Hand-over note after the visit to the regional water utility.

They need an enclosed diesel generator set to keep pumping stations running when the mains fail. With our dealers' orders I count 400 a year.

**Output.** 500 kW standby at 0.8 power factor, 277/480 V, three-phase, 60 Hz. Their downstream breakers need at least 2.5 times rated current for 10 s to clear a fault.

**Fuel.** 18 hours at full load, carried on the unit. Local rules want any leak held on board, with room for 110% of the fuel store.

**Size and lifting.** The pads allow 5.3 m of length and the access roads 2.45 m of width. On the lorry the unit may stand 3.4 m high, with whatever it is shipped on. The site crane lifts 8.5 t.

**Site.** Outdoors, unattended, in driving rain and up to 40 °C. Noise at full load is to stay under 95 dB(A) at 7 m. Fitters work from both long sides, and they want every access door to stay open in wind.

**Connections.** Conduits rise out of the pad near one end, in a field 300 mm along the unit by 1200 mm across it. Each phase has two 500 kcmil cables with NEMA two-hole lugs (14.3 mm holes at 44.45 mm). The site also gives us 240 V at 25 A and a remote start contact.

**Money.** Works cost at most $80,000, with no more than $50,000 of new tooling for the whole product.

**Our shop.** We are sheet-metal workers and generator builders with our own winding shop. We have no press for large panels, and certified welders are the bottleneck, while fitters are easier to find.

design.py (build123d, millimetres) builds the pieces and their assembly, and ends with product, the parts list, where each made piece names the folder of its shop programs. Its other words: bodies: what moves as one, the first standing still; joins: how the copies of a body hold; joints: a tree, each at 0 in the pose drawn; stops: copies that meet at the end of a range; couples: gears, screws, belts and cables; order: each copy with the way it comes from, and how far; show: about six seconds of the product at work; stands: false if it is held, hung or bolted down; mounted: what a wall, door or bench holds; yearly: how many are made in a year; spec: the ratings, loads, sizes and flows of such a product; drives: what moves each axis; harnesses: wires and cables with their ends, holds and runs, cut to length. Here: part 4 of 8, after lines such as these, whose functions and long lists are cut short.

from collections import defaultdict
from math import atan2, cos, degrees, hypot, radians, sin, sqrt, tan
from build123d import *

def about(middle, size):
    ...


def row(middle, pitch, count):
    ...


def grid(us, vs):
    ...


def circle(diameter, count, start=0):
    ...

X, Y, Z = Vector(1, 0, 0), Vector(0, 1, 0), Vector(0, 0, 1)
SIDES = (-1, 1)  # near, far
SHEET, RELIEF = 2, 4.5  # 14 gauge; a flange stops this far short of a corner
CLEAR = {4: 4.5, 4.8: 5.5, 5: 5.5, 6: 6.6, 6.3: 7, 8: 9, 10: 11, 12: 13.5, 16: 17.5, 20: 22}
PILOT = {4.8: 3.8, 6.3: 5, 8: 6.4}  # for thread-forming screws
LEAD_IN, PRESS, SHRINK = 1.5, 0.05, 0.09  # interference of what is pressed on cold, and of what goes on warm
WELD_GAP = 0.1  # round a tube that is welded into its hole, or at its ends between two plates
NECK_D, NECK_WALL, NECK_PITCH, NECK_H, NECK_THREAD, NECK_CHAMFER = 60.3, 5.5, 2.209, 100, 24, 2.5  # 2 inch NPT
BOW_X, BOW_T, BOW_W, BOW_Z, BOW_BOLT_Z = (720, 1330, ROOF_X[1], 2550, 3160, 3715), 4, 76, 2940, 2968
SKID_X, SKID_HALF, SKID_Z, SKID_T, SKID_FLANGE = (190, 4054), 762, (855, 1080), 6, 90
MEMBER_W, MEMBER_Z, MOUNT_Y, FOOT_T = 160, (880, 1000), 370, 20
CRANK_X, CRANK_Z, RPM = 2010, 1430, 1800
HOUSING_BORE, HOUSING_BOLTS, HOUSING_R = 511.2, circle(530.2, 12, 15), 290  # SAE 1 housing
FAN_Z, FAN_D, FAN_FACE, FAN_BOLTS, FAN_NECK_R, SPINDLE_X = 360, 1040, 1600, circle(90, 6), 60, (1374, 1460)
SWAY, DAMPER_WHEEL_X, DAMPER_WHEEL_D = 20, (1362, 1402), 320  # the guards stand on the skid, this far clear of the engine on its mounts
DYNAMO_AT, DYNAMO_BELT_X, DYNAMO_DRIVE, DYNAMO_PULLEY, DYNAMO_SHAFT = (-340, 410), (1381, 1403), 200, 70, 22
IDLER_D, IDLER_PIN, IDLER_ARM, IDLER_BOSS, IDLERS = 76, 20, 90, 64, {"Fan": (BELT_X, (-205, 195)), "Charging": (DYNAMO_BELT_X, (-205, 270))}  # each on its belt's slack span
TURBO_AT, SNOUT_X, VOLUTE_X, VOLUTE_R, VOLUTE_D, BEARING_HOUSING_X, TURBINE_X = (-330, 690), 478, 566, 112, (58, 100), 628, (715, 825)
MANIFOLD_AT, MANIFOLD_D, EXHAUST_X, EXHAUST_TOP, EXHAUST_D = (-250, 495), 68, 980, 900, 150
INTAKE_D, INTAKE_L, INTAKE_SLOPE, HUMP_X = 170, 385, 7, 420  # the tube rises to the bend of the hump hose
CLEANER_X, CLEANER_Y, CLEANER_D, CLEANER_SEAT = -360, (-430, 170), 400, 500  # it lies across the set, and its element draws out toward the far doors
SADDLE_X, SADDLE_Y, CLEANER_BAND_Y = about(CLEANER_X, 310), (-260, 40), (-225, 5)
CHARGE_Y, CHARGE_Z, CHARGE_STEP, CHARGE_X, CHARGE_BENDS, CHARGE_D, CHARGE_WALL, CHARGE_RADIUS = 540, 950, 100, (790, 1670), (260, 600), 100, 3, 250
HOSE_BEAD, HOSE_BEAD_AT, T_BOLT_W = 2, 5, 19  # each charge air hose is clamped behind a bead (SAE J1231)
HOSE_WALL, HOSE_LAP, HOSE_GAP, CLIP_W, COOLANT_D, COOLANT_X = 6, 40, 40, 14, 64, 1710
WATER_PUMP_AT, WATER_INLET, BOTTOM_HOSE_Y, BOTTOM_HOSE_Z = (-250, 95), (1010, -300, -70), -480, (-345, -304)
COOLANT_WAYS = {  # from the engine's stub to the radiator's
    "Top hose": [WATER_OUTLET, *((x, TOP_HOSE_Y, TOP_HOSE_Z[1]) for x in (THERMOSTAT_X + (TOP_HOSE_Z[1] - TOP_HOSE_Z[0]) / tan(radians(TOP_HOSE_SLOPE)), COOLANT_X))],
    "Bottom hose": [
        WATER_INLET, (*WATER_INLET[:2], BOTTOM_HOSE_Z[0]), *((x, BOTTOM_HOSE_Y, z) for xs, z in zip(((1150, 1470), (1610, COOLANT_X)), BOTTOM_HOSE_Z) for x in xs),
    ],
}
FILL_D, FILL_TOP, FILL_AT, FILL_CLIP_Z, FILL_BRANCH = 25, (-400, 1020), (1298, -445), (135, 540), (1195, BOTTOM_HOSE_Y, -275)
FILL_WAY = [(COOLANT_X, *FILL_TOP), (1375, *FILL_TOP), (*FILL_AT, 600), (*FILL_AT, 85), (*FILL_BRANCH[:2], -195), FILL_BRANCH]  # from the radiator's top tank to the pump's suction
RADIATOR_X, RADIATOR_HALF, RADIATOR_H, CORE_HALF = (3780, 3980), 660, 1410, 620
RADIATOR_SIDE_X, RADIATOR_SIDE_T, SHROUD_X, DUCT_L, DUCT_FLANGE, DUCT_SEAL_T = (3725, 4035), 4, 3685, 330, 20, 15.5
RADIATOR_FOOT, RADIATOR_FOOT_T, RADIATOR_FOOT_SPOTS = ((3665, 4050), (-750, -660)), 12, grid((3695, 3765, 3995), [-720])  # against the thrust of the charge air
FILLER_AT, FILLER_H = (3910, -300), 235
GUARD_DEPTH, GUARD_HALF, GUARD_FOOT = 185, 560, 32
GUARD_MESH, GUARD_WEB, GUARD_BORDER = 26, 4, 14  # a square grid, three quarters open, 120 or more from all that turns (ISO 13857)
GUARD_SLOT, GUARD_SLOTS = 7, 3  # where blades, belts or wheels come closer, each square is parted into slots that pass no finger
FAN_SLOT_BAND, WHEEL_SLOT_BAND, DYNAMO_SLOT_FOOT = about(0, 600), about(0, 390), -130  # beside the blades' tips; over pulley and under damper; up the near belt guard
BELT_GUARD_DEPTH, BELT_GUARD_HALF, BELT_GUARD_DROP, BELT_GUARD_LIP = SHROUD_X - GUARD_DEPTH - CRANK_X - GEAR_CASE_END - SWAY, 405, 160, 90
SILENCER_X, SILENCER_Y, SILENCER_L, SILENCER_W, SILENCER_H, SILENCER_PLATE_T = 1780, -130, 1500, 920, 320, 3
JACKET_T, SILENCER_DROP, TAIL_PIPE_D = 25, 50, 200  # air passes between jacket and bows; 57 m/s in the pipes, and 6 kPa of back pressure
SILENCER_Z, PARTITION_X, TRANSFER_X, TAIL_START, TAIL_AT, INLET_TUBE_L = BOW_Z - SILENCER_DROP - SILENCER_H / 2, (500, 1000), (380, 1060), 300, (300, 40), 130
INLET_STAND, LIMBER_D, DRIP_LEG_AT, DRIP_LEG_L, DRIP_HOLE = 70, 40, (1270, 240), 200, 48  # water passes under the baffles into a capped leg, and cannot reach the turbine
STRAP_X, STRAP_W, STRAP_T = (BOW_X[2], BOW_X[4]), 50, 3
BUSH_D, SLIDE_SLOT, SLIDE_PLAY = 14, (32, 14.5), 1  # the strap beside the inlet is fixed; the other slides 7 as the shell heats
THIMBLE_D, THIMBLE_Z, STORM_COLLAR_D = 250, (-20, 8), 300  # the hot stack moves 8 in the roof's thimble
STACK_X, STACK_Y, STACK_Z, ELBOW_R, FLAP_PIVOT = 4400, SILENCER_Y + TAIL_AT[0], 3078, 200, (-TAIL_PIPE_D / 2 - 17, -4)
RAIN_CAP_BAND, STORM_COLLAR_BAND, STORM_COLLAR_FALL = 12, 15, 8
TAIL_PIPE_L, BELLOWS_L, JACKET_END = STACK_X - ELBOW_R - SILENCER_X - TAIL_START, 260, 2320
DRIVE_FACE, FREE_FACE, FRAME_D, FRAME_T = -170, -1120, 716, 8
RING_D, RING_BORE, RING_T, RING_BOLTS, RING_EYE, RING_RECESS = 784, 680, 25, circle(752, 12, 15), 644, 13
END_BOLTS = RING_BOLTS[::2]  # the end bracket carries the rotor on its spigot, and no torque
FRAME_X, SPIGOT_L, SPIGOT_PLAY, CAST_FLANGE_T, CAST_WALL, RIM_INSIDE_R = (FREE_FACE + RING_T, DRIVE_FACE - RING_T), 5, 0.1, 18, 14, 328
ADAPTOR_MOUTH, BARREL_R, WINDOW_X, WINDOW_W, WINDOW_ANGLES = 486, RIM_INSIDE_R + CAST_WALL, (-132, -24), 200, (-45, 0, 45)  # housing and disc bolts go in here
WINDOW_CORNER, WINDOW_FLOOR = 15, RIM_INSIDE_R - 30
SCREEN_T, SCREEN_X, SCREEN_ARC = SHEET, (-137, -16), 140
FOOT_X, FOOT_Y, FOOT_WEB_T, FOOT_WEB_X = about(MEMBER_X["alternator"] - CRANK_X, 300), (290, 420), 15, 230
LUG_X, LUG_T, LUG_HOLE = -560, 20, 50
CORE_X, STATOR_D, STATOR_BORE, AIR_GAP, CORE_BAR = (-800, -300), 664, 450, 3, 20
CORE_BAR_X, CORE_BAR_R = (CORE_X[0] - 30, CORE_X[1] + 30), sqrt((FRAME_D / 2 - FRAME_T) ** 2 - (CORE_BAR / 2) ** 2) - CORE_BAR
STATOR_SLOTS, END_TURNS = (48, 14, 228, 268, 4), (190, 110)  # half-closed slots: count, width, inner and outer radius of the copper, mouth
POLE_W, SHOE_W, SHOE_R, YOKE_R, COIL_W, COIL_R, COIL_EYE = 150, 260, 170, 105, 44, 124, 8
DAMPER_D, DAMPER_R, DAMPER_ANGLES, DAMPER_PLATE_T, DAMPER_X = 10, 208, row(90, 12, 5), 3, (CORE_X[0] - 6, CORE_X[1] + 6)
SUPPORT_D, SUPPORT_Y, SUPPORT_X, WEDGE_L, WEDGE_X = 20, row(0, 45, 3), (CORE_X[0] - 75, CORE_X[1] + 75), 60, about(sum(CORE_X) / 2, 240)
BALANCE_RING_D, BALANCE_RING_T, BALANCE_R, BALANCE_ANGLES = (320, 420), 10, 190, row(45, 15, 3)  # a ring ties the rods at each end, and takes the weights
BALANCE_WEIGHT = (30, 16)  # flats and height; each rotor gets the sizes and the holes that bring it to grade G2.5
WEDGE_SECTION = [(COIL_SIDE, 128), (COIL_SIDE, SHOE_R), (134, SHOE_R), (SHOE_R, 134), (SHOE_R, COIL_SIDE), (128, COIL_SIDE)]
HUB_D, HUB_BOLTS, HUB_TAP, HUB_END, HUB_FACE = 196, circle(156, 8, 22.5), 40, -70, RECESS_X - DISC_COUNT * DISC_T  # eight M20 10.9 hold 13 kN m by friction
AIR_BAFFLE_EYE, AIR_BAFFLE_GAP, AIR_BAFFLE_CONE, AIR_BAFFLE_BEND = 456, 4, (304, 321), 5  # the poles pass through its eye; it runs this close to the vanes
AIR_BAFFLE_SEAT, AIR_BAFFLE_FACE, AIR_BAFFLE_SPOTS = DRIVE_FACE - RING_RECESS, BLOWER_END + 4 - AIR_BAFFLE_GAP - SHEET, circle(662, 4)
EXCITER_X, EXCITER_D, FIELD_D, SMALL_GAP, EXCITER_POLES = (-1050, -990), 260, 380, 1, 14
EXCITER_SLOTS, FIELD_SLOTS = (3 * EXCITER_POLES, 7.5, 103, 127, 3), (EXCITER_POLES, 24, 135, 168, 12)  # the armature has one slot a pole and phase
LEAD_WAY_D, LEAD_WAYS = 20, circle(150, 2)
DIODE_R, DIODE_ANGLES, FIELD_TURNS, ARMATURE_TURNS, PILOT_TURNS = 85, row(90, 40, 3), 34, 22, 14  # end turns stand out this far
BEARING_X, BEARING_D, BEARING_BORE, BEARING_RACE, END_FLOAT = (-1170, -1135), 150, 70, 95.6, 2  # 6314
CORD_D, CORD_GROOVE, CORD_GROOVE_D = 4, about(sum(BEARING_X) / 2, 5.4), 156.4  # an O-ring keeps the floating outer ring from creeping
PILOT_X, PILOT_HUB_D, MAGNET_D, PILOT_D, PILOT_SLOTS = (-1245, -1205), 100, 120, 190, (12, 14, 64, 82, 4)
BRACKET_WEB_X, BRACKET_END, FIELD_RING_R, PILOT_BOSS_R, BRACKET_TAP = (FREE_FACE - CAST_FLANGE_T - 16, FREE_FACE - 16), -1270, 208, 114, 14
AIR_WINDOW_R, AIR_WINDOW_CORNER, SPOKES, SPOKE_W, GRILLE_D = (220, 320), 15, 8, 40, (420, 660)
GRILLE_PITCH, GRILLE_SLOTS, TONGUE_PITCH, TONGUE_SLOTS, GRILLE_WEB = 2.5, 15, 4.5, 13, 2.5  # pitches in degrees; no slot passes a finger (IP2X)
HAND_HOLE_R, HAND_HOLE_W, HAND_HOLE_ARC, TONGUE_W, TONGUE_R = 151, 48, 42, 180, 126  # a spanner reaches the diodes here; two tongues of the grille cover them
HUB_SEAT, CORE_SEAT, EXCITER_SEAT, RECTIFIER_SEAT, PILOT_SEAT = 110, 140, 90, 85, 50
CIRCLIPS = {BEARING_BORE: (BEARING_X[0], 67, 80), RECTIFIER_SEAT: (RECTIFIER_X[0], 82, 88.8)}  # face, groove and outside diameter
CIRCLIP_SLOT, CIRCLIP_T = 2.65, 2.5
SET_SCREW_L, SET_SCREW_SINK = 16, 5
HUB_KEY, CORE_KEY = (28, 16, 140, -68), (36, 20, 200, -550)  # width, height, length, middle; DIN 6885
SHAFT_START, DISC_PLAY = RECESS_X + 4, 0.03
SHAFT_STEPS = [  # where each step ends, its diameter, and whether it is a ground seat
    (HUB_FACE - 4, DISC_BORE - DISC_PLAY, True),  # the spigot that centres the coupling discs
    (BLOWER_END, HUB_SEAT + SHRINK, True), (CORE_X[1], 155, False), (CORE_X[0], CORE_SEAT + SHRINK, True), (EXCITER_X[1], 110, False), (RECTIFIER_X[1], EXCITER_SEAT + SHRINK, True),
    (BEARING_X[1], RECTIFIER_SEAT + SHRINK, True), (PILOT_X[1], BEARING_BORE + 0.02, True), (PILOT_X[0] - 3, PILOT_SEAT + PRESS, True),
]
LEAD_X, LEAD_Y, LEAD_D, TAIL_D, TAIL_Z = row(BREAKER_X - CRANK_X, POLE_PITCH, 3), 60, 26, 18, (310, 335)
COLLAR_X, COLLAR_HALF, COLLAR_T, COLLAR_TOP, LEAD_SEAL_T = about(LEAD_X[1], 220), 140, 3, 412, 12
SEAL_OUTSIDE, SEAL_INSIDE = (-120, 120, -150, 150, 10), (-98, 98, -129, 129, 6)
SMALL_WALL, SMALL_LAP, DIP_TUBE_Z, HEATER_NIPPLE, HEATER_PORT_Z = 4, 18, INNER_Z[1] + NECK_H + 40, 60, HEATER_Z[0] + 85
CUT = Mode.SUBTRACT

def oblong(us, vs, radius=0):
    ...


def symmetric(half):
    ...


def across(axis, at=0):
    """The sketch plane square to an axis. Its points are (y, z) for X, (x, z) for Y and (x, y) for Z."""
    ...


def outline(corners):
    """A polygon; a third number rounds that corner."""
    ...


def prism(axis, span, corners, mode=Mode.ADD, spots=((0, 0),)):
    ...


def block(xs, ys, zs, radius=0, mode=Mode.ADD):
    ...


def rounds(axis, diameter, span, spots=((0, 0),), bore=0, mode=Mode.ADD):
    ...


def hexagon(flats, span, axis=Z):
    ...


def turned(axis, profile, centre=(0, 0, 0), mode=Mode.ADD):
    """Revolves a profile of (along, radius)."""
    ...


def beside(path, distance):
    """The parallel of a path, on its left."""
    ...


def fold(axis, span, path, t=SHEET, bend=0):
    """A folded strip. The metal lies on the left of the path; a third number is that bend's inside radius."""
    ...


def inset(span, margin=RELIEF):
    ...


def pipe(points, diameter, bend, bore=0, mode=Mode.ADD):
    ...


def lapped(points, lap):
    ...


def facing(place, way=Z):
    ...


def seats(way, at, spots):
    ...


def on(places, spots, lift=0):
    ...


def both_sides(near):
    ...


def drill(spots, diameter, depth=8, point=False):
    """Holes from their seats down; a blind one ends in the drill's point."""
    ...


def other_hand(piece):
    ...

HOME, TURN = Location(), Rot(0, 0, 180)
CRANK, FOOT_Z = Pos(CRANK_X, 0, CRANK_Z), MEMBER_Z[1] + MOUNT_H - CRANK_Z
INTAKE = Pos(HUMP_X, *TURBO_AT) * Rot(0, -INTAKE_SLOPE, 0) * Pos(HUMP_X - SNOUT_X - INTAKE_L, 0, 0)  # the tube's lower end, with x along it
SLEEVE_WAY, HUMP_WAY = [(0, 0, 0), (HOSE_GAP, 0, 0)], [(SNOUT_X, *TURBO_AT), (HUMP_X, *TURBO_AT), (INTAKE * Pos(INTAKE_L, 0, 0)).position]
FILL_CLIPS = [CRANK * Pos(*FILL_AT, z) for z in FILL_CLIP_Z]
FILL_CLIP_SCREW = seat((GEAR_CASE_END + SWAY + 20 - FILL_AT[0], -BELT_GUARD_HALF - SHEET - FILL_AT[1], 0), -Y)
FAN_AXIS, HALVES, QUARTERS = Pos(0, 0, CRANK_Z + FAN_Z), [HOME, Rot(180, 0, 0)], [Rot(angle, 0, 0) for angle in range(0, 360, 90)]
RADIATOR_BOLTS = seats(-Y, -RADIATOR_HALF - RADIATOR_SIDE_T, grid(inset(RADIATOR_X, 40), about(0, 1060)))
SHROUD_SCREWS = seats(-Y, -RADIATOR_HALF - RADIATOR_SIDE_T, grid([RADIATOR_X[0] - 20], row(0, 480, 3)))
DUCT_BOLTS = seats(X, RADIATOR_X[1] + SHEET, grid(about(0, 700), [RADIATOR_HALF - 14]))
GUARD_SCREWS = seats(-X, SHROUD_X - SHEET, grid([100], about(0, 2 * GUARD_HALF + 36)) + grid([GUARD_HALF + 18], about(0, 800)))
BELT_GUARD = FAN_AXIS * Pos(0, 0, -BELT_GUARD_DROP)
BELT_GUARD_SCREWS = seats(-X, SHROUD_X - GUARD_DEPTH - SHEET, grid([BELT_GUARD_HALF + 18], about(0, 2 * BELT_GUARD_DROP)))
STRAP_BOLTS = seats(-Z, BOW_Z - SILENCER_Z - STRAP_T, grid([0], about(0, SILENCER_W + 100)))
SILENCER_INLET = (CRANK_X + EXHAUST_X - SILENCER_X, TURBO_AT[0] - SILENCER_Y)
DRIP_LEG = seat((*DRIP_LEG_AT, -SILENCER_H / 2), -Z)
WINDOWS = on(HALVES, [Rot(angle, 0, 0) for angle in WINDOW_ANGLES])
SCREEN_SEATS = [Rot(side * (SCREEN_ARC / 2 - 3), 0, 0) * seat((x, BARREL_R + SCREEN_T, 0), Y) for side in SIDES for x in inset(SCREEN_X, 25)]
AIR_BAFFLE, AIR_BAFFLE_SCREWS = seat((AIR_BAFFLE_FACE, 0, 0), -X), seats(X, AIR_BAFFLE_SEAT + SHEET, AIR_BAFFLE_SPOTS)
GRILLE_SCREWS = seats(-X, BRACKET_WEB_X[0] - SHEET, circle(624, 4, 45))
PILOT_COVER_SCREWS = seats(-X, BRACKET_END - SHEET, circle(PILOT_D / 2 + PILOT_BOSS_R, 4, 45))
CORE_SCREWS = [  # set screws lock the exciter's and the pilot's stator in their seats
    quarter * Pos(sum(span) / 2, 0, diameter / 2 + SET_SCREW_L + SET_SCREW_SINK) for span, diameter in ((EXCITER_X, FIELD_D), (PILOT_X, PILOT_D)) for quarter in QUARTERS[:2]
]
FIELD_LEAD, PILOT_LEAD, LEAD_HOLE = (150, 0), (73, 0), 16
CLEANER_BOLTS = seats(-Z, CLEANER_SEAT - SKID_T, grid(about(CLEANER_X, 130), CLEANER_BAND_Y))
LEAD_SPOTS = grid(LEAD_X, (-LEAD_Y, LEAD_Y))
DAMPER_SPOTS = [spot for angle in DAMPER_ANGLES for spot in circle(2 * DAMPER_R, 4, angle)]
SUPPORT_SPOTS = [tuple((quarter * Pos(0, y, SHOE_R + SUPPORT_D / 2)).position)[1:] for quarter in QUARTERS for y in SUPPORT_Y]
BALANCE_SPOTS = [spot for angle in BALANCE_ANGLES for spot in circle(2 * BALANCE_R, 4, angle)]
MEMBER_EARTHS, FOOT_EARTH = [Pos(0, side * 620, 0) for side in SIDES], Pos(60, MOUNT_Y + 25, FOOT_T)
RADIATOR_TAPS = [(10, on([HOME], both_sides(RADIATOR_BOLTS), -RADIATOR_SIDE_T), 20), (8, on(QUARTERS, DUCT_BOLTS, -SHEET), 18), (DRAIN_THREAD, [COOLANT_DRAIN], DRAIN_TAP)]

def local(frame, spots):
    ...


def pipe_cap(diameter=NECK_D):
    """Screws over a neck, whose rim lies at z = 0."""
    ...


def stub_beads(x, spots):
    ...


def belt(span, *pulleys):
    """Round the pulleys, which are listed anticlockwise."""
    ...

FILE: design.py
def make_charging_belt():
    return belt(DYNAMO_BELT_X, ((0, FAN_Z), DYNAMO_DRIVE), (DYNAMO_AT, DYNAMO_PULLEY), (IDLERS["Charging"][1], IDLER_D))


def make_fan():
    vane = Pos(FAN_FACE + 60, 0, 0) * Rot(0, 0, 26) * (Plane.YZ * outline(symmetric([(70, 140), (110, FAN_D / 2 - 10, 30)])))
    with BuildPart() as fan:
        rounds(X, 340, (FAN_FACE, FAN_FACE + 105))
        for angle in range(0, 360, 45):
            extrude(Rot(angle, 0, 0) * vane, amount=3, both=True)
        rounds(X, 310, (FAN_FACE + 6, FAN_FACE + 105), mode=CUT)
        drill(seats(X, FAN_FACE + 6, FAN_BOLTS), CLEAR[10])
    return fan.part

# Air, coolant and exhaust


def tube(diameter, length):
    with BuildPart() as cut_length:
        rounds(Z, diameter, (0, length), bore=diameter - 2 * SHEET)
    return cut_length.part


def make_intake_tube():
    return tube(INTAKE_D, INTAKE_L)


def make_hump_hose():
    outside = INTAKE_D / 2 + HOSE_WALL
    with BuildPart() as hose:
        pipe(lapped(HUMP_WAY, HOSE_LAP), 2 * outside, 120, INTAKE_D)
        with Locations(Pos(HUMP_WAY[1]) * Rot(0, 90 - INTAKE_SLOPE / 2, 0)):
            add(Solid.revolve(Plane.XZ * outline([(outside - 3, -26), (outside + 22, 0, 18), (outside - 3, 26)]).face(), 360, Axis.Z))
    return hose.part


def make_air_hose(bore):
    with BuildPart() as hose:
        rounds(X, bore + 2 * HOSE_WALL, (-HOSE_LAP, HOSE_GAP + HOSE_LAP), bore=bore)
        if bore == CHARGE_D:
            for x in inset((0, HOSE_GAP), -HOSE_BEAD_AT):  # where the beads press into it
                rounds(X, bore + 2 * HOSE_BEAD, about(x, HOSE_BEAD), mode=CUT)
    return hose.part


def make_hose_bead():
    with BuildPart() as bead:
        Torus((CHARGE_D + HOSE_BEAD) / 2, HOSE_BEAD / 2)
    return bead.part


def make_t_bolt_clip(bore):
    with BuildPart() as clip:
        rounds(X, bore + 2, about(0, T_BOLT_W))
        rounds(X, 14, about(0, T_BOLT_W), grid(about(0, 30), [bore / 2 + 5]))
        rounds(Y, 6, (-15, 70), [(0, bore / 2 + 6)])
        rounds(Y, 14, (24, 62), [(0, bore / 2 + 6)])  # spring and nut
        rounds(X, bore, about(0, T_BOLT_W), mode=CUT)
    return clip.part


def make_hose_clip(bore):
    with BuildPart() as clip:
        rounds(X, bore + 2, about(0, CLIP_W), bore=bore)
        block(about(0, CLIP_W), (-12, 12), (bore / 2 + 0.2, bore / 2 + 11))
    return clip.part


def coolant_hose(name):
    pipe(lapped(COOLANT_WAYS[name], HOSE_LAP), COOLANT_D + 2 * HOSE_WALL, 80, COOLANT_D)


def make_top_hose():
    with BuildPart() as hose:
        coolant_hose("Top hose")
    return hose.part


def make_bottom_hose():
    """The fill hose goes on a nipple that is moulded in"""
    (*spot, mouth), crown = FILL_BRANCH, BOTTOM_HOSE_Z[0] + COOLANT_D / 2
    with BuildPart() as hose:
        coolant_hose("Bottom hose")
        rounds(Z, FILL_D, (crown + 1, mouth), [tuple(spot)])
        drill([Pos(FILL_BRANCH)], FILL_D - 6, mouth - BOTTOM_HOSE_Z[0])
    return hose.part


def make_fill_hose():
    with BuildPart() as hose:
        pipe(lapped(FILL_WAY, SMALL_LAP), FILL_D + 2 * SMALL_WALL, 130, FILL_D)
    return hose.part


def make_fill_hose_clip():
    bore, (x, y, _) = FILL_D + 2 * SMALL_WALL, FILL_CLIP_SCREW.position
    with BuildPart() as clip:
        fold(Z, about(0, 18), [(0, 0), (x - 18, y), (x + 10, y)])
        rounds(Z, bore + 2 * SHEET, about(0, 18))
        rounds(Z, bore, about(0, 18), mode=CUT)
        drill([FILL_CLIP_SCREW], CLEAR[4.8])
    return clip.part


def make_charge_air_pipe():
    with BuildPart() as bent:
        points = [(0, 0, 0), (CHARGE_BENDS[0], 0, 0), (CHARGE_BENDS[1], 0, CHARGE_STEP), (CHARGE_X[1] - CHARGE_X[0], 0, CHARGE_STEP)]
        pipe(points, CHARGE_D, CHARGE_RADIUS, CHARGE_D - 2 * CHARGE_WALL)
    return bent.part


def make_air_cleaner():
    (back, lid), z, radius = CLEANER_Y, CLEANER_SEAT + 220, CLEANER_D / 2
    axis, outlet = [(CLEANER_X, z)], [*((INTAKE * Pos(-x, 0, 0)).position for x in (HOSE_GAP, 170)), (CLEANER_X, TURBO_AT[0], z)]
    with BuildPart() as cleaner:
        turned(Y, [(back, 0), (back, radius, 15), (lid - 50, radius), (lid - 50, radius + 6), (lid, radius + 6, 12), (lid, 0)], (CLEANER_X, 0, z))
        rounds(Y, 24, (lid - 90, lid - 20), [(CLEANER_X + u, z + v) for u, v in circle(CLEANER_D + 8, 4, 45)])  # the lid's catches
        pipe(outlet, INTAKE_D, 100)
        for y in CLEANER_BAND_Y:
            rounds(Y, CLEANER_D + 6, about(y, 36), axis)
            block(about(CLEANER_X, 180), about(y, 36), (CLEANER_SEAT, z - 150))
        pipe(outlet, INTAKE_D - 8, 100, mode=CUT)
        rounds(Y, INTAKE_D + 30, (back + 15, lid - 80), axis, mode=CUT)
        rounds(Y, CLEANER_D - 40, (back + 200, lid), axis, CLEANER_D - 130, CUT)
        drill(CLEANER_BOLTS, 10, 24)
    return cleaner.part


def make_radiator():
    back, stub = RADIATOR_X[0], CRANK_X + COOLANT_X
    air, water = grid(about(0, 2 * CHARGE_Y), [CHARGE_Z + CHARGE_STEP - FAN_Z]), [(y, z - FAN_Z) for *_, (_, y, z) in COOLANT_WAYS.values()]
    with BuildPart() as pack:
        prism(Y, about(0, 2 * RADIATOR_HALF), oblong(RADIATOR_X, about(0, RADIATOR_H), 8))
        prism(X, (back, back + 80), oblong((-80, 80), (-65, 65), 20), spots=air)
        turned(Z, [(0, 0), (0, 30), (FILLER_H - 20, 30), (FILLER_H - 20, 38), (FILLER_H, 38, 4), (FILLER_H, 0)], (*FILLER_AT, RADIATOR_H / 2))  # filler neck and cap
        stub_beads(stub + HOSE_BEAD_AT, air)
        for diameter, spots in ((CHARGE_D, air), (COOLANT_D, water), (FILL_D, [(FILL_TOP[0], FILL_TOP[1] - FAN_Z)])):
            rounds(X, diameter, (stub, back + 10), spots)
            rounds(X, diameter - 6, (stub, back + 60), spots, mode=CUT)
        prism(X, RADIATOR_X, oblong(about(0, 20), about(0, 2 * CORE_HALF - 10)), CUT, grid(row(0, 30, 41), [0]))  # fins between the tubes
        for size, spots, depth in RADIATOR_TAPS:
            drill(spots, size, depth)
    return pack.part


def make_radiator_foot():
    with BuildPart() as foot:
        block(*RADIATOR_FOOT, about(0, RADIATOR_FOOT_T), 8)
        rounds(Z, CLEAR[12], about(0, RADIATOR_FOOT_T), RADIATOR_FOOT_SPOTS, mode=CUT)
    return foot.part


def make_near_radiator_side():
    (rear, front), face, foot = RADIATOR_SIDE_X, -RADIATOR_HALF, SKID_Z[1] + RADIATOR_FOOT_T - CRANK_Z - FAN_Z
    with BuildPart() as side:
        fold(Z, (foot, CORE_HALF), [(front, face - 50), (front, face), (rear, face), (rear, face - 50)], RADIATOR_SIDE_T)
        drill(RADIATOR_BOLTS, CLEAR[10])
        drill(SHROUD_SCREWS, CLEAR[8])
    return side.part


def make_far_radiator_side():
    return other_hand(make_near_radiator_side())


def make_fan_shroud():
    rim = RADIATOR_X[0]
    with BuildPart() as shroud:
        for axis, half, other in ((Z, RADIATOR_HALF, CORE_HALF), (Y, CORE_HALF, RADIATOR_HALF)):
            fold(axis, inset((-other, other)), [(rim, half), (SHROUD_X, half), (SHROUD_X, -half), (rim, -half)])
        rounds(X, FAN_D + 40, about(SHROUD_X, 10), mode=CUT)
        drill(both_sides(SHROUD_SCREWS), PILOT[8])
        drill(on(HALVES, GUARD_SCREWS), PILOT[6.3])
    return shroud.part


def make_duct_wall():
    face, inside = RADIATOR_X[1], CORE_HALF + 5
    with BuildPart() as wall:
        fold(Y, (-inside, inside), [(face, RADIATOR_HALF), (face, inside), (face + DUCT_L, inside), (face + DUCT_L, inside + DUCT_FLANGE)])
        drill(DUCT_BOLTS, CLEAR[8])
    return wall.part


def make_duct_seal():
    """A soft hollow bulb, 25 high, drawn solid and as the outlet screen squeezes it"""
    face, inside = RADIATOR_X[1] + DUCT_L, about(0, 2 * (CORE_HALF + 5))
    with BuildPart() as seal:
        prism(X, (face, face + DUCT_SEAL_T), oblong(*[inset(inside, -DUCT_FLANGE)] * 2))
        prism(X, (face, face + DUCT_SEAL_T), oblong(inside, inside), CUT)
    return seal.part


def guard_mesh(axis, at, *fields, band=(), screws=()):
    """Fills each field, given by its two spans, with a grid of openings, and leaves the metal round each screw. The rows that reach into the band are slotted."""
    pitch, opening = GUARD_MESH + GUARD_WEB, about(0, GUARD_MESH)
    spots = [spot for field in fields for spot in grid(*(row(sum(span) / 2, pitch, int((span[1] - span[0] + GUARD_WEB) // pitch)) for span in field))]
    cells = [(u, v) for u, v in spots if all(max(abs(u - x), abs(v - y)) > GUARD_MESH / 2 + 8 for x, y in screws)]
    slotted = [(u, v) for u, v in cells if band and band[0] < v + opening[1] and v + opening[0] < band[1]]
    prism(axis, about(at, 10), oblong(opening, opening), CUT, [cell for cell in cells if cell not in slotted])
    if slotted:
        prism(axis, about(at, 10), oblong(about(0, GUARD_SLOT), opening), CUT, [(slot, v) for u, v in slotted for slot in row(u, pitch / GUARD_SLOTS, GUARD_SLOTS)])


def rim_mesh(depth, half, side_band, top_band, screws=()):
    """Side, top and bottom of half a guard."""
    guard_mesh(Y, half, (inset(depth, GUARD_BORDER), inset((-half, half), GUARD_BORDER)), band=side_band, screws=screws)
    for side in SIDES:
        guard_mesh(Z, side * half, (inset(depth, GUARD_BORDER), inset((0, half), GUARD_BORDER)), band=top_band)


def make_fan_guard():
    back, inside, toe = SHROUD_X - GUARD_DEPTH + SHEET, GUARD_HALF - SHEET, GUARD_HALF + GUARD_FOOT
    rim = [(back, inside), (SHROUD_X, inside), (SHROUD_X, toe)]
    inner, hub, edge = (8, BELT_GUARD_HALF + 10), 90, GUARD_HALF - GUARD_BORDER
    with BuildPart() as guard:
        fold(Y, (0.5, GUARD_HALF - RELIEF), [(x, -z) for x, z in rim[::-1]] + rim)
        fold(Z, inset((-GUARD_HALF, GUARD_HALF)), [(back, inside - 20), *rim])
        rounds(X, 2 * (FAN_NECK_R + SWAY), about(back, 10), mode=CUT)
        drill(GUARD_SCREWS, CLEAR[6.3])
        drill(seats(-X, back - SHEET, grid([BELT_GUARD_SCREWS[0].position.Y], row(0, 2 * BELT_GUARD_DROP, 3))), PILOT[6.3])
        rim_mesh((back - SHEET, SHROUD_X), GUARD_HALF, FAN_SLOT_BAND, FAN_SLOT_BAND)
        guard_mesh(X, back, (inner, (hub, edge)), (inner, (-edge, -hub)), ((hub + 18, inner[1]), inset((-hub, hub), GUARD_WEB / 2)), ((BELT_GUARD_HALF + GUARD_FOOT, edge), (-edge, edge)))
    return guard.part


def make_belt_guard(near=False):
    front, side, crank = SHROUD_X - GUARD_DEPTH, BELT_GUARD_HALF, BELT_GUARD_DROP - FAN_Z
    rear, edge, shaft = front - BELT_GUARD_DEPTH, side - GUARD_BORDER, crank + DYNAMO_AT[1]
    clips = [(screw.position.X, screw.position.Z) for screw in local(BELT_GUARD, on(FILL_CLIPS, [FILL_CLIP_SCREW])) if near]
    band = (DYNAMO_SLOT_FOOT, side) if near else ()
    with BuildPart() as guard:
        fold(X, inset((rear, front)), [(0.5, -side), (side, -side), (side, side), (0.5, side)])
        fold(Z, inset((-side, side)), [(rear + SHEET, BELT_GUARD_LIP), (rear + SHEET, side - SHEET), (front, side - SHEET), (front, side + GUARD_FOOT)])
        if near:  # notches for the charging alternator's shaft and the tensioners; the gear case stands close behind both
            (y, low), (_, high) = (at for _, at in IDLERS.values())
            slot, boss = DYNAMO_SHAFT / 2 + SWAY, IDLER_BOSS / 2 + SWAY
            prism(X, about(rear, 10), oblong((0, slot - DYNAMO_AT[0]), about(shaft, 2 * slot), 20), CUT)
            prism(X, about(rear, 10), oblong((0, boss - y), inset((crank + low - IDLER_ARM, crank + high - IDLER_ARM), -boss), 40), CUT)
            drill(seats(Y, side, clips), PILOT[4.8])
        drill(BELT_GUARD_SCREWS, CLEAR[6.3])
        rim_mesh((rear, front), side, band, WHEEL_SLOT_BAND, clips)
        guard_mesh(X, rear, ((280, edge), (-edge, shaft - 30 if near else edge)), band=band)
    return guard.part


def make_near_belt_guard():
    return other_hand(make_belt_guard(near=True))


def silencer_section(span, wall=0, mode=Mode.ADD):
    with BuildSketch(across(X, span[0])) as section:
        SlotOverall(SILENCER_W - 2 * wall, SILENCER_H - 2 * wall)
    extrude(section.sketch, amount=span[1] - span[0], mode=mode)


def make_silencer_shell():
    with BuildPart() as shell:
        silencer_section((0, SILENCER_L))
        silencer_section((0, SILENCER_L), SHEET, CUT)
        drill(seats(-Z, -SILENCER_H / 2, [SILENCER_INLET]), EXHAUST_D + 2 * WELD_GAP)
        drill([DRIP_LEG], DRIP_HOLE)
    return shell.part


def silencer_plate(*holes):
    with BuildPart() as plate:
        silencer_section(about(0, SILENCER_PLATE_T), SHEET)
        for diameter, spot in holes:
            rounds(X, diameter + 2 * WELD_GAP, about(0, SILENCER_PLATE_T), [spot], mode=CUT)
    return plate.part


def make_silencer_rear_end():
    return silencer_plate()


def make_silencer_front_end():
    return silencer_plate((TAIL_PIPE_D, TAIL_AT))


def make_silencer_baffle():
    return silencer_plate((TAIL_PIPE_D, TAIL_AT), (TAIL_PIPE_D, (0, 0)), (60, (-280, 0)), (LIMBER_D, (DRIP_LEG_AT[1], -SILENCER_H / 2)))


def make_silencer_inlet():
    return tube(EXHAUST_D, INLET_TUBE_L)


def make_drip_leg():
    with BuildPart() as leg:
        rounds(Z, NECK_D, (0, DRIP_LEG_L))
        chamfer(leg.edges().sort_by(Axis.Z)[-1], NECK_CHAMFER)
        Hole(NECK_D / 2 - NECK_WALL)
    return leg.part


def make_drain_cap():
    with BuildPart() as cap:
        pipe_cap()
    return cap.part


def make_transfer_tube():
    return tube(TAIL_PIPE_D, TRANSFER_X[1] - TRANSFER_X[0])


def make_tail_pipe():
    return tube(TAIL_PIPE_D, TAIL_PIPE_L)


def strap_band():
    side, half, top = SILENCER_W / 2, SILENCER_H / 2, BOW_Z - SILENCER_Z
    fold(X, about(0, STRAP_W), symmetric([(side + 75, top), (side, top), (side, -half, half)]), STRAP_T)


def make_silencer_strap():
    with BuildPart() as strap:
        strap_band()
        drill(STRAP_BOLTS, CLEAR[10])
    return strap.part


def make_sliding_strap():
    with BuildPart() as strap:
        strap_band()
        with BuildSketch(across(Z, BOW_Z - SILENCER_Z)):
            with Locations(*((0, bolt.position.Y) for bolt in STRAP_BOLTS)):
                SlotOverall(*SLIDE_SLOT)
        extrude(amount=-STRAP_T, mode=CUT)
    return strap.part


def make_slide_bush():
    """The bolt is tightened on it, and leaves the strap free."""
    with BuildPart() as bush:
        rounds(Z, BUSH_D, (-STRAP_T - SLIDE_PLAY, 0), bore=10.5)
    return bush.part


def make_exhaust_jacket():
    with BuildPart() as jacket:
        silencer_section(inset((0, SILENCER_L), -JACKET_T), -JACKET_T)
        rounds(X, TAIL_PIPE_D + 2 * JACKET_T, (SILENCER_L, JACKET_END), [TAIL_AT])
        silencer_section((0, SILENCER_L), mode=CUT)
        rounds(X, TAIL_PIPE_D, (SILENCER_L, JACKET_END), [TAIL_AT], mode=CUT)
        rounds(Z, EXHAUST_D + 40, (-SILENCER_H, 0), [SILENCER_INLET], mode=CUT)
        rounds(Z, round(NECK_D) + 10, (-SILENCER_H, 0), [DRIP_LEG_AT], mode=CUT)
        for x in STRAP_X:
            block(about(x - SILENCER_X, STRAP_W + 4), about(0, 2 * SILENCER_W), (-SILENCER_H, SILENCER_H / 3), mode=CUT)
    return jacket.part


def make_exhaust_bellows():
    bore, cuff = EXHAUST_D / 2, EXHAUST_D / 2 + 3
    folds = [point for z in row(BELLOWS_L / 2, 20, 8) for point in ((z - 8, cuff), (z, cuff + 11), (z + 8, cuff))]
    with BuildPart() as bellows:
        turned(Z, [(0, bore), (0, cuff), *folds, (BELLOWS_L, cuff), (BELLOWS_L, bore)])
    return bellows.part


def make_stack_elbow():
    drop = SILENCER_Z + TAIL_AT[1] - STACK_Z
    with BuildPart() as elbow:
        rounds(Z, TAIL_PIPE_D, (drop + ELBOW_R, 0), bore=TAIL_PIPE_D - 2 * SHEET)
        revolve(elbow.faces().sort_by(Axis.Z)[0], Axis((-ELBOW_R, 0, drop + ELBOW_R), Y), 90)
    return elbow.part


def make_storm_collar():
    """Sheds the rain over the thimble, and moves with the stack."""
    bore, rim, top = TAIL_PIPE_D / 2, STORM_COLLAR_D / 2, -RAIN_CAP_BAND - 1
    foot, edge = top - STORM_COLLAR_BAND, top - STORM_COLLAR_FALL
    with BuildPart() as collar:
        turned(Z, [(foot, bore), (top, bore), (edge, rim), (edge - 1, rim), (top - 1, bore + 1), (foot, bore + 1)])
    return collar.part


def make_rain_cap_collar():
    x = FLAP_PIVOT[0]
    with BuildPart() as collar:
        for side in SIDES:
            prism(Y, about(side * 13, 4), oblong((x - 8, -TAIL_PIPE_D / 2 - 7), (-RAIN_CAP_BAND, SHEET), 2))
        block((x + 7, 0), about(0, 30), (-RAIN_CAP_BAND, -4))
        rounds(Z, TAIL_PIPE_D + 6, (-RAIN_CAP_BAND, 0))
        rounds(Z, TAIL_PIPE_D, (-RAIN_CAP_BAND, 0), mode=CUT)
        rounds(Y, 6, about(0, 30), [FLAP_PIVOT])
    return collar.part


def make_rain_cap_flap():
    with BuildPart() as flap:
        rounds(Z, TAIL_PIPE_D + 12, (0, SHEET))
        block((FLAP_PIVOT[0], 0), about(0, 21.8), (0, SHEET))
        rounds(Y, 12, about(0, 21.8), [FLAP_PIVOT])
        rounds(Y, 6.1, about(0, 30), [FLAP_PIVOT], mode=CUT)
    return flap.part


# Alternator: frame


def make_alternator_shell():
    with BuildPart() as shell:
        rounds(X, FRAME_D, FRAME_X, bore=FRAME_D - 2 * FRAME_T)
        reach = (COLLAR_HALF - 12) / sqrt((FRAME_D / 2) ** 2 - (COLLAR_HALF - 12) ** 2)
        prism(X, inset(COLLAR_X, 12), symmetric([(reach * FRAME_D, FRAME_D), (0, 0)]), CUT)
    return shell.part


def make_frame_ring():
    with BuildPart() as ring:
        rounds(X, RING_D, (0, RING_T), bore=RING_EYE)
        rounds(X, RING_BORE, (0, RING_RECESS), mode=CUT)
        rounds(X, 12, (0, RING_T), RING_BOLTS, mode=CUT)
        rounds(X, 5, (RING_RECESS, RING_T), AIR_BAFFLE_SPOTS, mode=CUT)
    return ring.part


def air_baffle_line():
    """Its face toward the stator, from the eye outward: radius, and depth behind the flat."""
    depth = AIR_BAFFLE_FACE - AIR_BAFFLE_SEAT
    return [(AIR_BAFFLE_EYE / 2, 0), (AIR_BAFFLE_CONE[0], 0, AIR_BAFFLE_BEND), (AIR_BAFFLE_CONE[1], depth, AIR_BAFFLE_BEND + SHEET), (RING_BORE / 2 - 1, depth)]


def make_air_baffle():
    """Shrouds the blower's vanes. The air from behind the stator core, as from the rotor, can only leave over the end winding and through its eye."""
    face = air_baffle_line()
    back = [(*corner, radius) for corner, radius in zip(beside(face, -SHEET), (0, AIR_BAFFLE_BEND + SHEET, AIR_BAFFLE_BEND, 0))]
    with BuildPart() as baffle:
        revolve(Plane.XZ * outline(face + back[::-1]), Axis.Z)
        drill(local(AIR_BAFFLE, AIR_BAFFLE_SCREWS), CLEAR[5])
    return baffle.part


def make_core_bar():
    with BuildPart() as bar:
        block(CORE_BAR_X, about(0, CORE_BAR), (0, CORE_BAR))
    return bar.part


def saddle_plate(thickness, corners):
    prism(X, about(0, thickness), corners)
    rounds(X, FRAME_D, about(0, thickness), mode=CUT)


def make_foot_web():
    sole = FOOT_Z + FOOT_T
    with BuildPart() as web:
        saddle_plate(FOOT_WEB_T, [(FOOT_Y[0] + 10, sole), (FOOT_Y[1] - 10, sole), (FOOT_Y[1] - 10, sole + 40), (FRAME_D / 2 + 10, -60), (170, -60), (170, sole + 30)])
    return web.part


def make_alternator_foot():
    with BuildPart() as foot:
        block(about(0, FOOT_X[1] - FOOT_X[0]), FOOT_Y, (0, FOOT_T), 10)
        drill([Pos(0, MOUNT_Y, FOOT_T)], CLEAR[16], FOOT_T)
        drill([FOOT_EARTH], 8, FOOT_T)
    return foot.part


def make_alternator_lug():
    top = FRAME_D / 2 + 110
    with BuildPart() as lug:
        saddle_plate(LUG_T, symmetric([(90, 300), (50, top, 40)]))
        rounds(X, LUG_HOLE, about(0, LUG_T), [(0, top - 55)], mode=CUT)
    return lug.part


def make_lead_collar():
    """One of two angles that frame the leads' opening."""
    half, foot = (COLLAR_X[1] - COLLAR_X[0]) / 2, sqrt((FRAME_D / 2) ** 2 - (COLLAR_HALF - 8) ** 2)
    with BuildPart() as collar:
        fold(Z, (foot, COLLAR_TOP), [(half, COLLAR_T - COLLAR_HALF), (half, COLLAR_HALF), (-half, COLLAR_HALF)], COLLAR_T)
        rounds(X, FRAME_D, (-half, half), mode=CUT)
    return collar.part


def make_lead_seal():
    with BuildPart() as seal:
        for (*sides, radius), mode in ((SEAL_OUTSIDE, Mode.ADD), (SEAL_INSIDE, CUT)):
            block(sides[:2], sides[2:], (0, LEAD_SEAL_T), radius, mode)
    return seal.part


def make_cleaner_bracket():
    foot = 200
    with BuildPart() as bracket:
        fold(Y, SADDLE_Y, [(SADDLE_X[1], foot), (SADDLE_X[1], CLEANER_SEAT), (SADDLE_X[0], CLEANER_SEAT), (SADDLE_X[0], foot)], SKID_T)
        rounds(X, FRAME_D, SADDLE_X, mode=CUT)
        drill(CLEANER_BOLTS, CLEAR[10])
    return bracket.part


def adaptor_outside():
    """The turned outside, from the engine's spigot (SAE 1) to the frame's."""
    pilot, spigot, flange = (HOUSING_BORE - SPIGOT_PLAY) / 2, (RING_BORE - SPIGOT_PLAY) / 2, DRIVE_FACE + CAST_FLANGE_T
    return [
        (SPIGOT_L, pilot - 1), (SPIGOT_L - 1, pilot), (0, pilot), (0, BARREL_R), (flange, BARREL_R), (flange, RING_D / 2),
        (DRIVE_FACE, RING_D / 2), (DRIVE_FACE, spigot), (DRIVE_FACE - SPIGOT_L + 1, spigot), (DRIVE_FACE - SPIGOT_L, spigot - 1),
    ]


def adaptor_inside():
    return [(DRIVE_FACE - SPIGOT_L, RIM_INSIDE_R), (-CAST_WALL, RIM_INSIDE_R - 3, 10), (-CAST_WALL, ADAPTOR_MOUTH / 2), (SPIGOT_L, ADAPTOR_MOUTH / 2)]


def adaptor_windows():
    window = across(Y, WINDOW_FLOOR) * outline(oblong(WINDOW_X, about(0, WINDOW_W), WINDOW_CORNER))
    return [Solid.extrude(turn * window.face(), facing(turn, Y) * 70) for turn in WINDOWS]


def make_adaptor():
    with BuildPart() as adaptor:
        turned(X, adaptor_outside() + adaptor_inside())
        add(adaptor_windows(), mode=CUT)
        drill(seats(X, 0, HOUSING_BOLTS), CLEAR[10], CAST_WALL)
        drill(seats(-X, DRIVE_FACE, RING_BOLTS), CLEAR[12], CAST_FLANGE_T)
        drill(on(HALVES, SCREEN_SEATS), 6, 25)
    return adaptor.part


def make_blower_screen():
    def sector(span, angle, middle=0):
        section = Rot(middle - angle / 2, 0, 0) * outline(oblong(span, (BARREL_R, BARREL_R + SCREEN_T))).face()
        return Solid.revolve(section, angle, Axis.X)

    with BuildPart() as screen:
        add(sector(SCREEN_X, SCREEN_ARC))
        add([sector(inset(SCREEN_X, 8), 2, angle) for angle in row(0, 2.5, 50)], mode=CUT)
        drill(on([HOME], SCREEN_SEATS, 1), CLEAR[6])
    return screen.part


def bracket_flange():
    spigot, back = (RING_BORE - SPIGOT_PLAY) / 2, FREE_FACE - CAST_FLANGE_T
    return [(FREE_FACE + SPIGOT_L, spigot - 1), (FREE_FACE + SPIGOT_L - 1, spigot), (FREE_FACE, spigot), (FREE_FACE, RING_D / 2), (back, RING_D / 2), (back, 352), (BRACKET_WEB_X[0], 346)]


def bracket_bores():
    """The seats of pilot stator, bearing and exciter field, each from its mouth to its shoulder."""
    pilot, bearing, field, shoulder = (PILOT_D - PRESS) / 2, BEARING_D / 2 + 0.01, (FIELD_D - PRESS) / 2, BEARING_D / 2 - 8
    return [
        [(BRACKET_END, pilot + 1), (BRACKET_END + 1, pilot), (PILOT_X[1], pilot), (PILOT_X[1], pilot - 6), (PILOT_X[1] + 22, pilot - 6), (PILOT_X[1] + 22, shoulder)],
        [(BRACKET_WEB_X[1] + 4, bearing + 1), (BRACKET_WEB_X[1] + 3, bearing), (BEARING_X[0] - END_FLOAT, bearing), (BEARING_X[0] - END_FLOAT, shoulder)],
        [(EXCITER_X[1], field + 1), (EXCITER_X[1] - 1, field), (EXCITER_X[0], field), (EXCITER_X[0], field - 6)],
    ]


def bracket_inside():
    """The cast face toward the stator: from the bearing boss to the field ring, and from the ring to the rim."""
    web = BRACKET_WEB_X[1]
    return [(web + 4, 100), (web, 106), (web, FIELD_D / 2 - 9, 6)], [(EXCITER_X[1], FIELD_RING_R), (web, FIELD_RING_R + 4, 6), (web, RIM_INSIDE_R - 2, 5), (FREE_FACE + SPIGOT_L, RIM_INSIDE_R)]


def bracket_boss():
    return [(BRACKET_WEB_X[0], PILOT_BOSS_R + 3, 8), (BRACKET_END, PILOT_BOSS_R)]


def air_holes():
    back, front = BRACKET_WEB_X
    with BuildSketch(across(X, back)) as windows:
        Circle(AIR_WINDOW_R[1])
        Circle(AIR_WINDOW_R[0], mode=CUT)
        with PolarLocations(sum(AIR_WINDOW_R) / 2, SPOKES):
            Rectangle(AIR_WINDOW_R[0], SPOKE_W, mode=CUT)
        fillet(windows.vertices(), AIR_WINDOW_CORNER)
    extrude(windows.sketch, amount=front - back, taper=2, mode=CUT)


def hand_holes():
    back, front = BRACKET_WEB_X
    with BuildSketch(across(X, back)) as kidneys:
        for middle in (90, 270):
            with BuildLine(mode=Mode.PRIVATE):
                arc = CenterArc((0, 0), HAND_HOLE_R, middle - HAND_HOLE_ARC / 2, HAND_HOLE_ARC)
            SlotArc(arc, HAND_HOLE_W)
    extrude(kidneys.sketch, amount=front - back, taper=2, mode=CUT)

def make_end_bracket():
    (pilot, bearing, field), (hub, rim), web = bracket_bores(), bracket_inside(), BRACKET_WEB_X[1] - BRACKET_WEB_X[0]
    with BuildPart() as bracket:
        turned(X, [*bracket_flange(), *bracket_boss(), *pilot, *bearing[::-1], *hub, *field[::-1], *rim])
        air_holes()
        hand_holes()
        rounds(X, CORD_GROOVE_D, CORD_GROOVE, mode=CUT)
        drill(seats(X, FREE_FACE, END_BOLTS), CLEAR[12], CAST_FLANGE_T)
        drill(seats(-X, BRACKET_WEB_X[0], [FIELD_LEAD]), LEAD_HOLE, web)
        drill(GRILLE_SCREWS, 6, web + SHEET)
        drill(CORE_SCREWS, 8, SET_SCREW_L + SET_SCREW_SINK + 2)
        drill(PILOT_COVER_SCREWS, 6, BRACKET_TAP + SHEET)
        drill(PILOT_COVER_SCREWS, 5, BRACKET_TAP + SHEET + 4, point=True)
    return bracket.part


def radial_slots(radii, pitch, count, middles):
    """Fans of tapered slots, with parallel bars between them."""
    edge = [(r, r * sin(radians(pitch / 2)) - GRILLE_WEB / 2) for r in radii]
    slot = (Plane.YZ * outline([(r, -v) for r, v in edge] + edge[::-1])).face()
    extrude([Rot(angle, 0, 0) * slot for middle in middles for angle in row(middle, pitch, count)], amount=SHEET, dir=-X, mode=CUT)


def make_inlet_grille():
    with BuildPart() as grille:
        rounds(X, GRILLE_D[1], (-SHEET, 0), bore=GRILLE_D[0])
        block((-SHEET, 0), about(0, TONGUE_W), about(0, GRILLE_D[0] + 10))
        rounds(X, 2 * TONGUE_R, (-SHEET, 0), mode=CUT)
        radial_slots(AIR_WINDOW_R, GRILLE_PITCH, GRILLE_SLOTS, row(0, 360 / SPOKES, SPOKES))
        radial_slots(inset(about(HAND_HOLE_R, HAND_HOLE_W), 4), TONGUE_PITCH, TONGUE_SLOTS, (90, 270))
        drill(on([Pos(-BRACKET_WEB_X[0], 0, 0)], GRILLE_SCREWS), CLEAR[6])
    return grille.part


def make_pilot_cover():
    with BuildPart() as cover:
        rounds(X, 2 * PILOT_BOSS_R + 2, (-SHEET, 0))
        rounds(X, LEAD_HOLE, (-SHEET, 0), [PILOT_LEAD], mode=CUT)
        drill(on([Pos(-BRACKET_END, 0, 0)], PILOT_COVER_SCREWS), CLEAR[6])
    return cover.part


# Alternator: cores and windings


def slot_bars(span, count, width, inner, outer, mode=Mode.ADD):
    section = (across(X, span[0]) * outline(oblong((inner, outer), about(0, width)))).face()
    extrude([Rot(360 * i / count, 0, 0) * section for i in range(count)], amount=span[1] - span[0], dir=X, mode=mode)


def slotted_core(span, outside, bore, slots, rotor=False):
    """The tooth tips overhang the copper and keep it in its slot."""
    count, width, inner, outer, mouth = slots
    rounds(X, outside, span, bore=bore)
    slot_bars(span, count, width, inner, outer, CUT)
    slot_bars(span, count, mouth, *((inner, outside / 2 + 1) if rotor else (bore / 2 - 3, outer)), CUT)


def slot_winding(span, slots, overhangs, flare=0):
    count, width, inner, outer, _ = slots
    slot_bars(inset(span, -8), count, width, inner, outer)
    for face, side, overhang in zip(span, SIDES, overhangs):
        turned(X, [(face + side * 4, inner - 0.5), (face + side * overhang, inner - 0.5, 4), (face + side * overhang, outer + 2 + flare, 4 + flare / 2), (face + side * 4, outer + 2 + flare, flare / 2)])


# Windings are drawn as solid bars and end rings, with the twelve stator leads joined into six
def make_stator_core():
    with BuildPart() as core:
        slotted_core(CORE_X, STATOR_D, STATOR_BORE, STATOR_SLOTS)
        slot_bars(CORE_X, 6, CORE_BAR + 0.2, CORE_BAR_R, STATOR_D, CUT)
    return core.part


def make_stator_winding():
    with BuildPart() as winding:
        slot_winding(CORE_X, STATOR_SLOTS, END_TURNS, 30)
        rounds(Z, TAIL_D, (STATOR_SLOTS[3], TAIL_Z[1]), LEAD_SPOTS)
    return winding.part


def make_exciter_field_core():
    with BuildPart() as core:
        slotted_core(EXCITER_X, FIELD_D, EXCITER_D + 2 * SMALL_GAP, FIELD_SLOTS)
    return core.part


def make_exciter_field_winding():
    with BuildPart() as winding:
        slot_winding(EXCITER_X, FIELD_SLOTS, [FIELD_TURNS] * 2)
    return winding.part


def make_exciter_rotor_core():
    with BuildPart() as core:
        slotted_core(EXCITER_X, EXCITER_D, EXCITER_SEAT, EXCITER_SLOTS, rotor=True)
        rounds(X, LEAD_WAY_D, EXCITER_X, LEAD_WAYS, mode=CUT)
    return core.part


def make_exciter_rotor_winding():
    with BuildPart() as winding:
        slot_winding(EXCITER_X, EXCITER_SLOTS, [ARMATURE_TURNS] * 2)
    return winding.part


def make_pilot_stator_core():
    with BuildPart() as core:
        slotted_core(PILOT_X, PILOT_D, MAGNET_D + 2 * SMALL_GAP, PILOT_SLOTS)
    return core.part


def make_pilot_winding():
    with BuildPart() as winding:
        slot_winding(PILOT_X, PILOT_SLOTS, [PILOT_TURNS] * 2)
    return winding.part


# Alternator: rotor


def shaft_profile(stock=0):
    """From the drive end; each step has a lead-in on the side from which its piece comes."""
    points, start = [], SHAFT_START
    for i, (end, diameter, ground) in enumerate(SHAFT_STEPS):
        r, lead = diameter / 2 + stock * ground, LEAD_IN + stock * ground
        points += [(start, r - lead), (start - lead, r), (end, r)] if i < 3 else [(start, r), (end + lead, r), (end, r - lead)]
        start = end
    return points


def key_floor(key, diameter):
    return diameter / 2 - round(0.6 * key[1])


def keyway(key, bore):
    """Width, and the roof's distance from the axis."""
    return key[0], key_floor(key, bore) + key[1] + 0.4


def key_body(key, diameter, mode=Mode.ADD):
    width, height, length, middle = key
    with BuildSketch(Plane.XY.offset(key_floor(key, diameter))) as plan:
        with Locations((middle, 0)):
            SlotOverall(length, width)
    extrude(plan.sketch, amount=height, mode=mode)


def keyed_bore(span, key, bore):
    width, roof = keyway(key, bore)
    rounds(X, bore, span, mode=CUT)
    block(span, about(0, width), (0, roof), mode=CUT)


def make_rotor_shaft():
    profile = shaft_profile()
    with BuildPart() as shaft:
        turned(X, [(SHAFT_START, 0), *profile, (profile[-1][0], 0)])
        for size, (face, groove, _) in CIRCLIPS.items():
            rounds(X, size + 1, (face - CIRCLIP_SLOT, face), bore=groove, mode=CUT)
        key_body(HUB_KEY, HUB_SEAT, CUT)
        key_body(CORE_KEY, CORE_SEAT, CUT)
    return shaft.part


def make_hub_key():
    with BuildPart() as key:
        key_body(HUB_KEY, HUB_SEAT)
    return key.part


def make_core_key():
    with BuildPart() as key:
        key_body(CORE_KEY, CORE_SEAT)
    return key.part


def pole_lamination(span):
    body, tip, far = POLE_W / 2, SHOE_W / 2, STATOR_BORE / 2
    half = [(YOKE_R, YOKE_R, 3), (body, YOKE_R, 3), (body, SHOE_R), (tip, SHOE_R), (tip, far)]
    gap = (across(X, span[0]) * outline(half + [(v, u, *r) for u, v, *r in half[:0:-1]])).face()
    rounds(X, STATOR_BORE - 2 * AIR_GAP, span)
    extrude([quarter * gap for quarter in QUARTERS], amount=span[1] - span[0], dir=X, mode=CUT)
    rounds(X, DAMPER_D + 0.1, span, DAMPER_SPOTS, mode=CUT)
    rounds(X, SUPPORT_D + 0.1, span, SUPPORT_SPOTS, mode=CUT)


def make_rotor_core():
    with BuildPart() as core:
        pole_lamination(CORE_X)
        keyed_bore(CORE_X, CORE_KEY, CORE_SEAT)
    return core.part


def make_damper_plate():
    with BuildPart() as plate:
        pole_lamination((0, DAMPER_PLATE_T))
        rounds(X, CORE_SEAT + 30, (0, DAMPER_PLATE_T), mode=CUT)
    return plate.part


def make_damper_bar():
    with BuildPart() as bar:
        rounds(X, DAMPER_D, DAMPER_X)
    return bar.part


def make_coil_support_rod():
    with BuildPart() as rod:
        rounds(X, SUPPORT_D, SUPPORT_X)
    return rod.part


def make_field_coil():
    xs, ys = inset(CORE_X, -DAMPER_PLATE_T - COIL_EYE), about(0, POLE_W)
    with BuildPart() as coil:
        block(inset(xs, -COIL_W), inset(ys, -COIL_W), (COIL_R, SHOE_R), COIL_EYE + COIL_W)
        block(xs, ys, (COIL_R, SHOE_R), COIL_EYE, CUT)
    return coil.part


def make_coil_wedge():
    with BuildPart() as wedge:
        prism(X, about(0, WEDGE_L), WEDGE_SECTION)
    return wedge.part


def make_balance_ring():
    span = (-BALANCE_RING_T, 0)
    with BuildPart() as ring:
        rounds(X, BALANCE_RING_D[1], span, bore=BALANCE_RING_D[0])
        rounds(X, SUPPORT_D + WELD_GAP, span, SUPPORT_SPOTS, mode=CUT)
        rounds(X, 10, span, BALANCE_SPOTS, mode=CUT)
    return ring.part


def make_balance_weight():
    with BuildPart() as weight:
        hexagon(BALANCE_WEIGHT[0], (0, BALANCE_WEIGHT[1]))
        rounds(Z, 10, (-BALANCE_RING_T, 0))
    return weight.part


def make_coupling_hub():
    with BuildPart() as hub:
        rounds(X, HUB_D, (HUB_END, HUB_FACE), bore=HUB_SEAT)
        chamfer(hub.edges().filter_by(GeomType.CIRCLE), LEAD_IN)
        keyed_bore((HUB_END, HUB_FACE), HUB_KEY, HUB_SEAT)
        drill(seats(X, HUB_FACE, HUB_BOLTS), 20, HUB_TAP)
        drill(seats(X, HUB_FACE, HUB_BOLTS), 17.5, HUB_TAP + 8, point=True)
    return hub.part
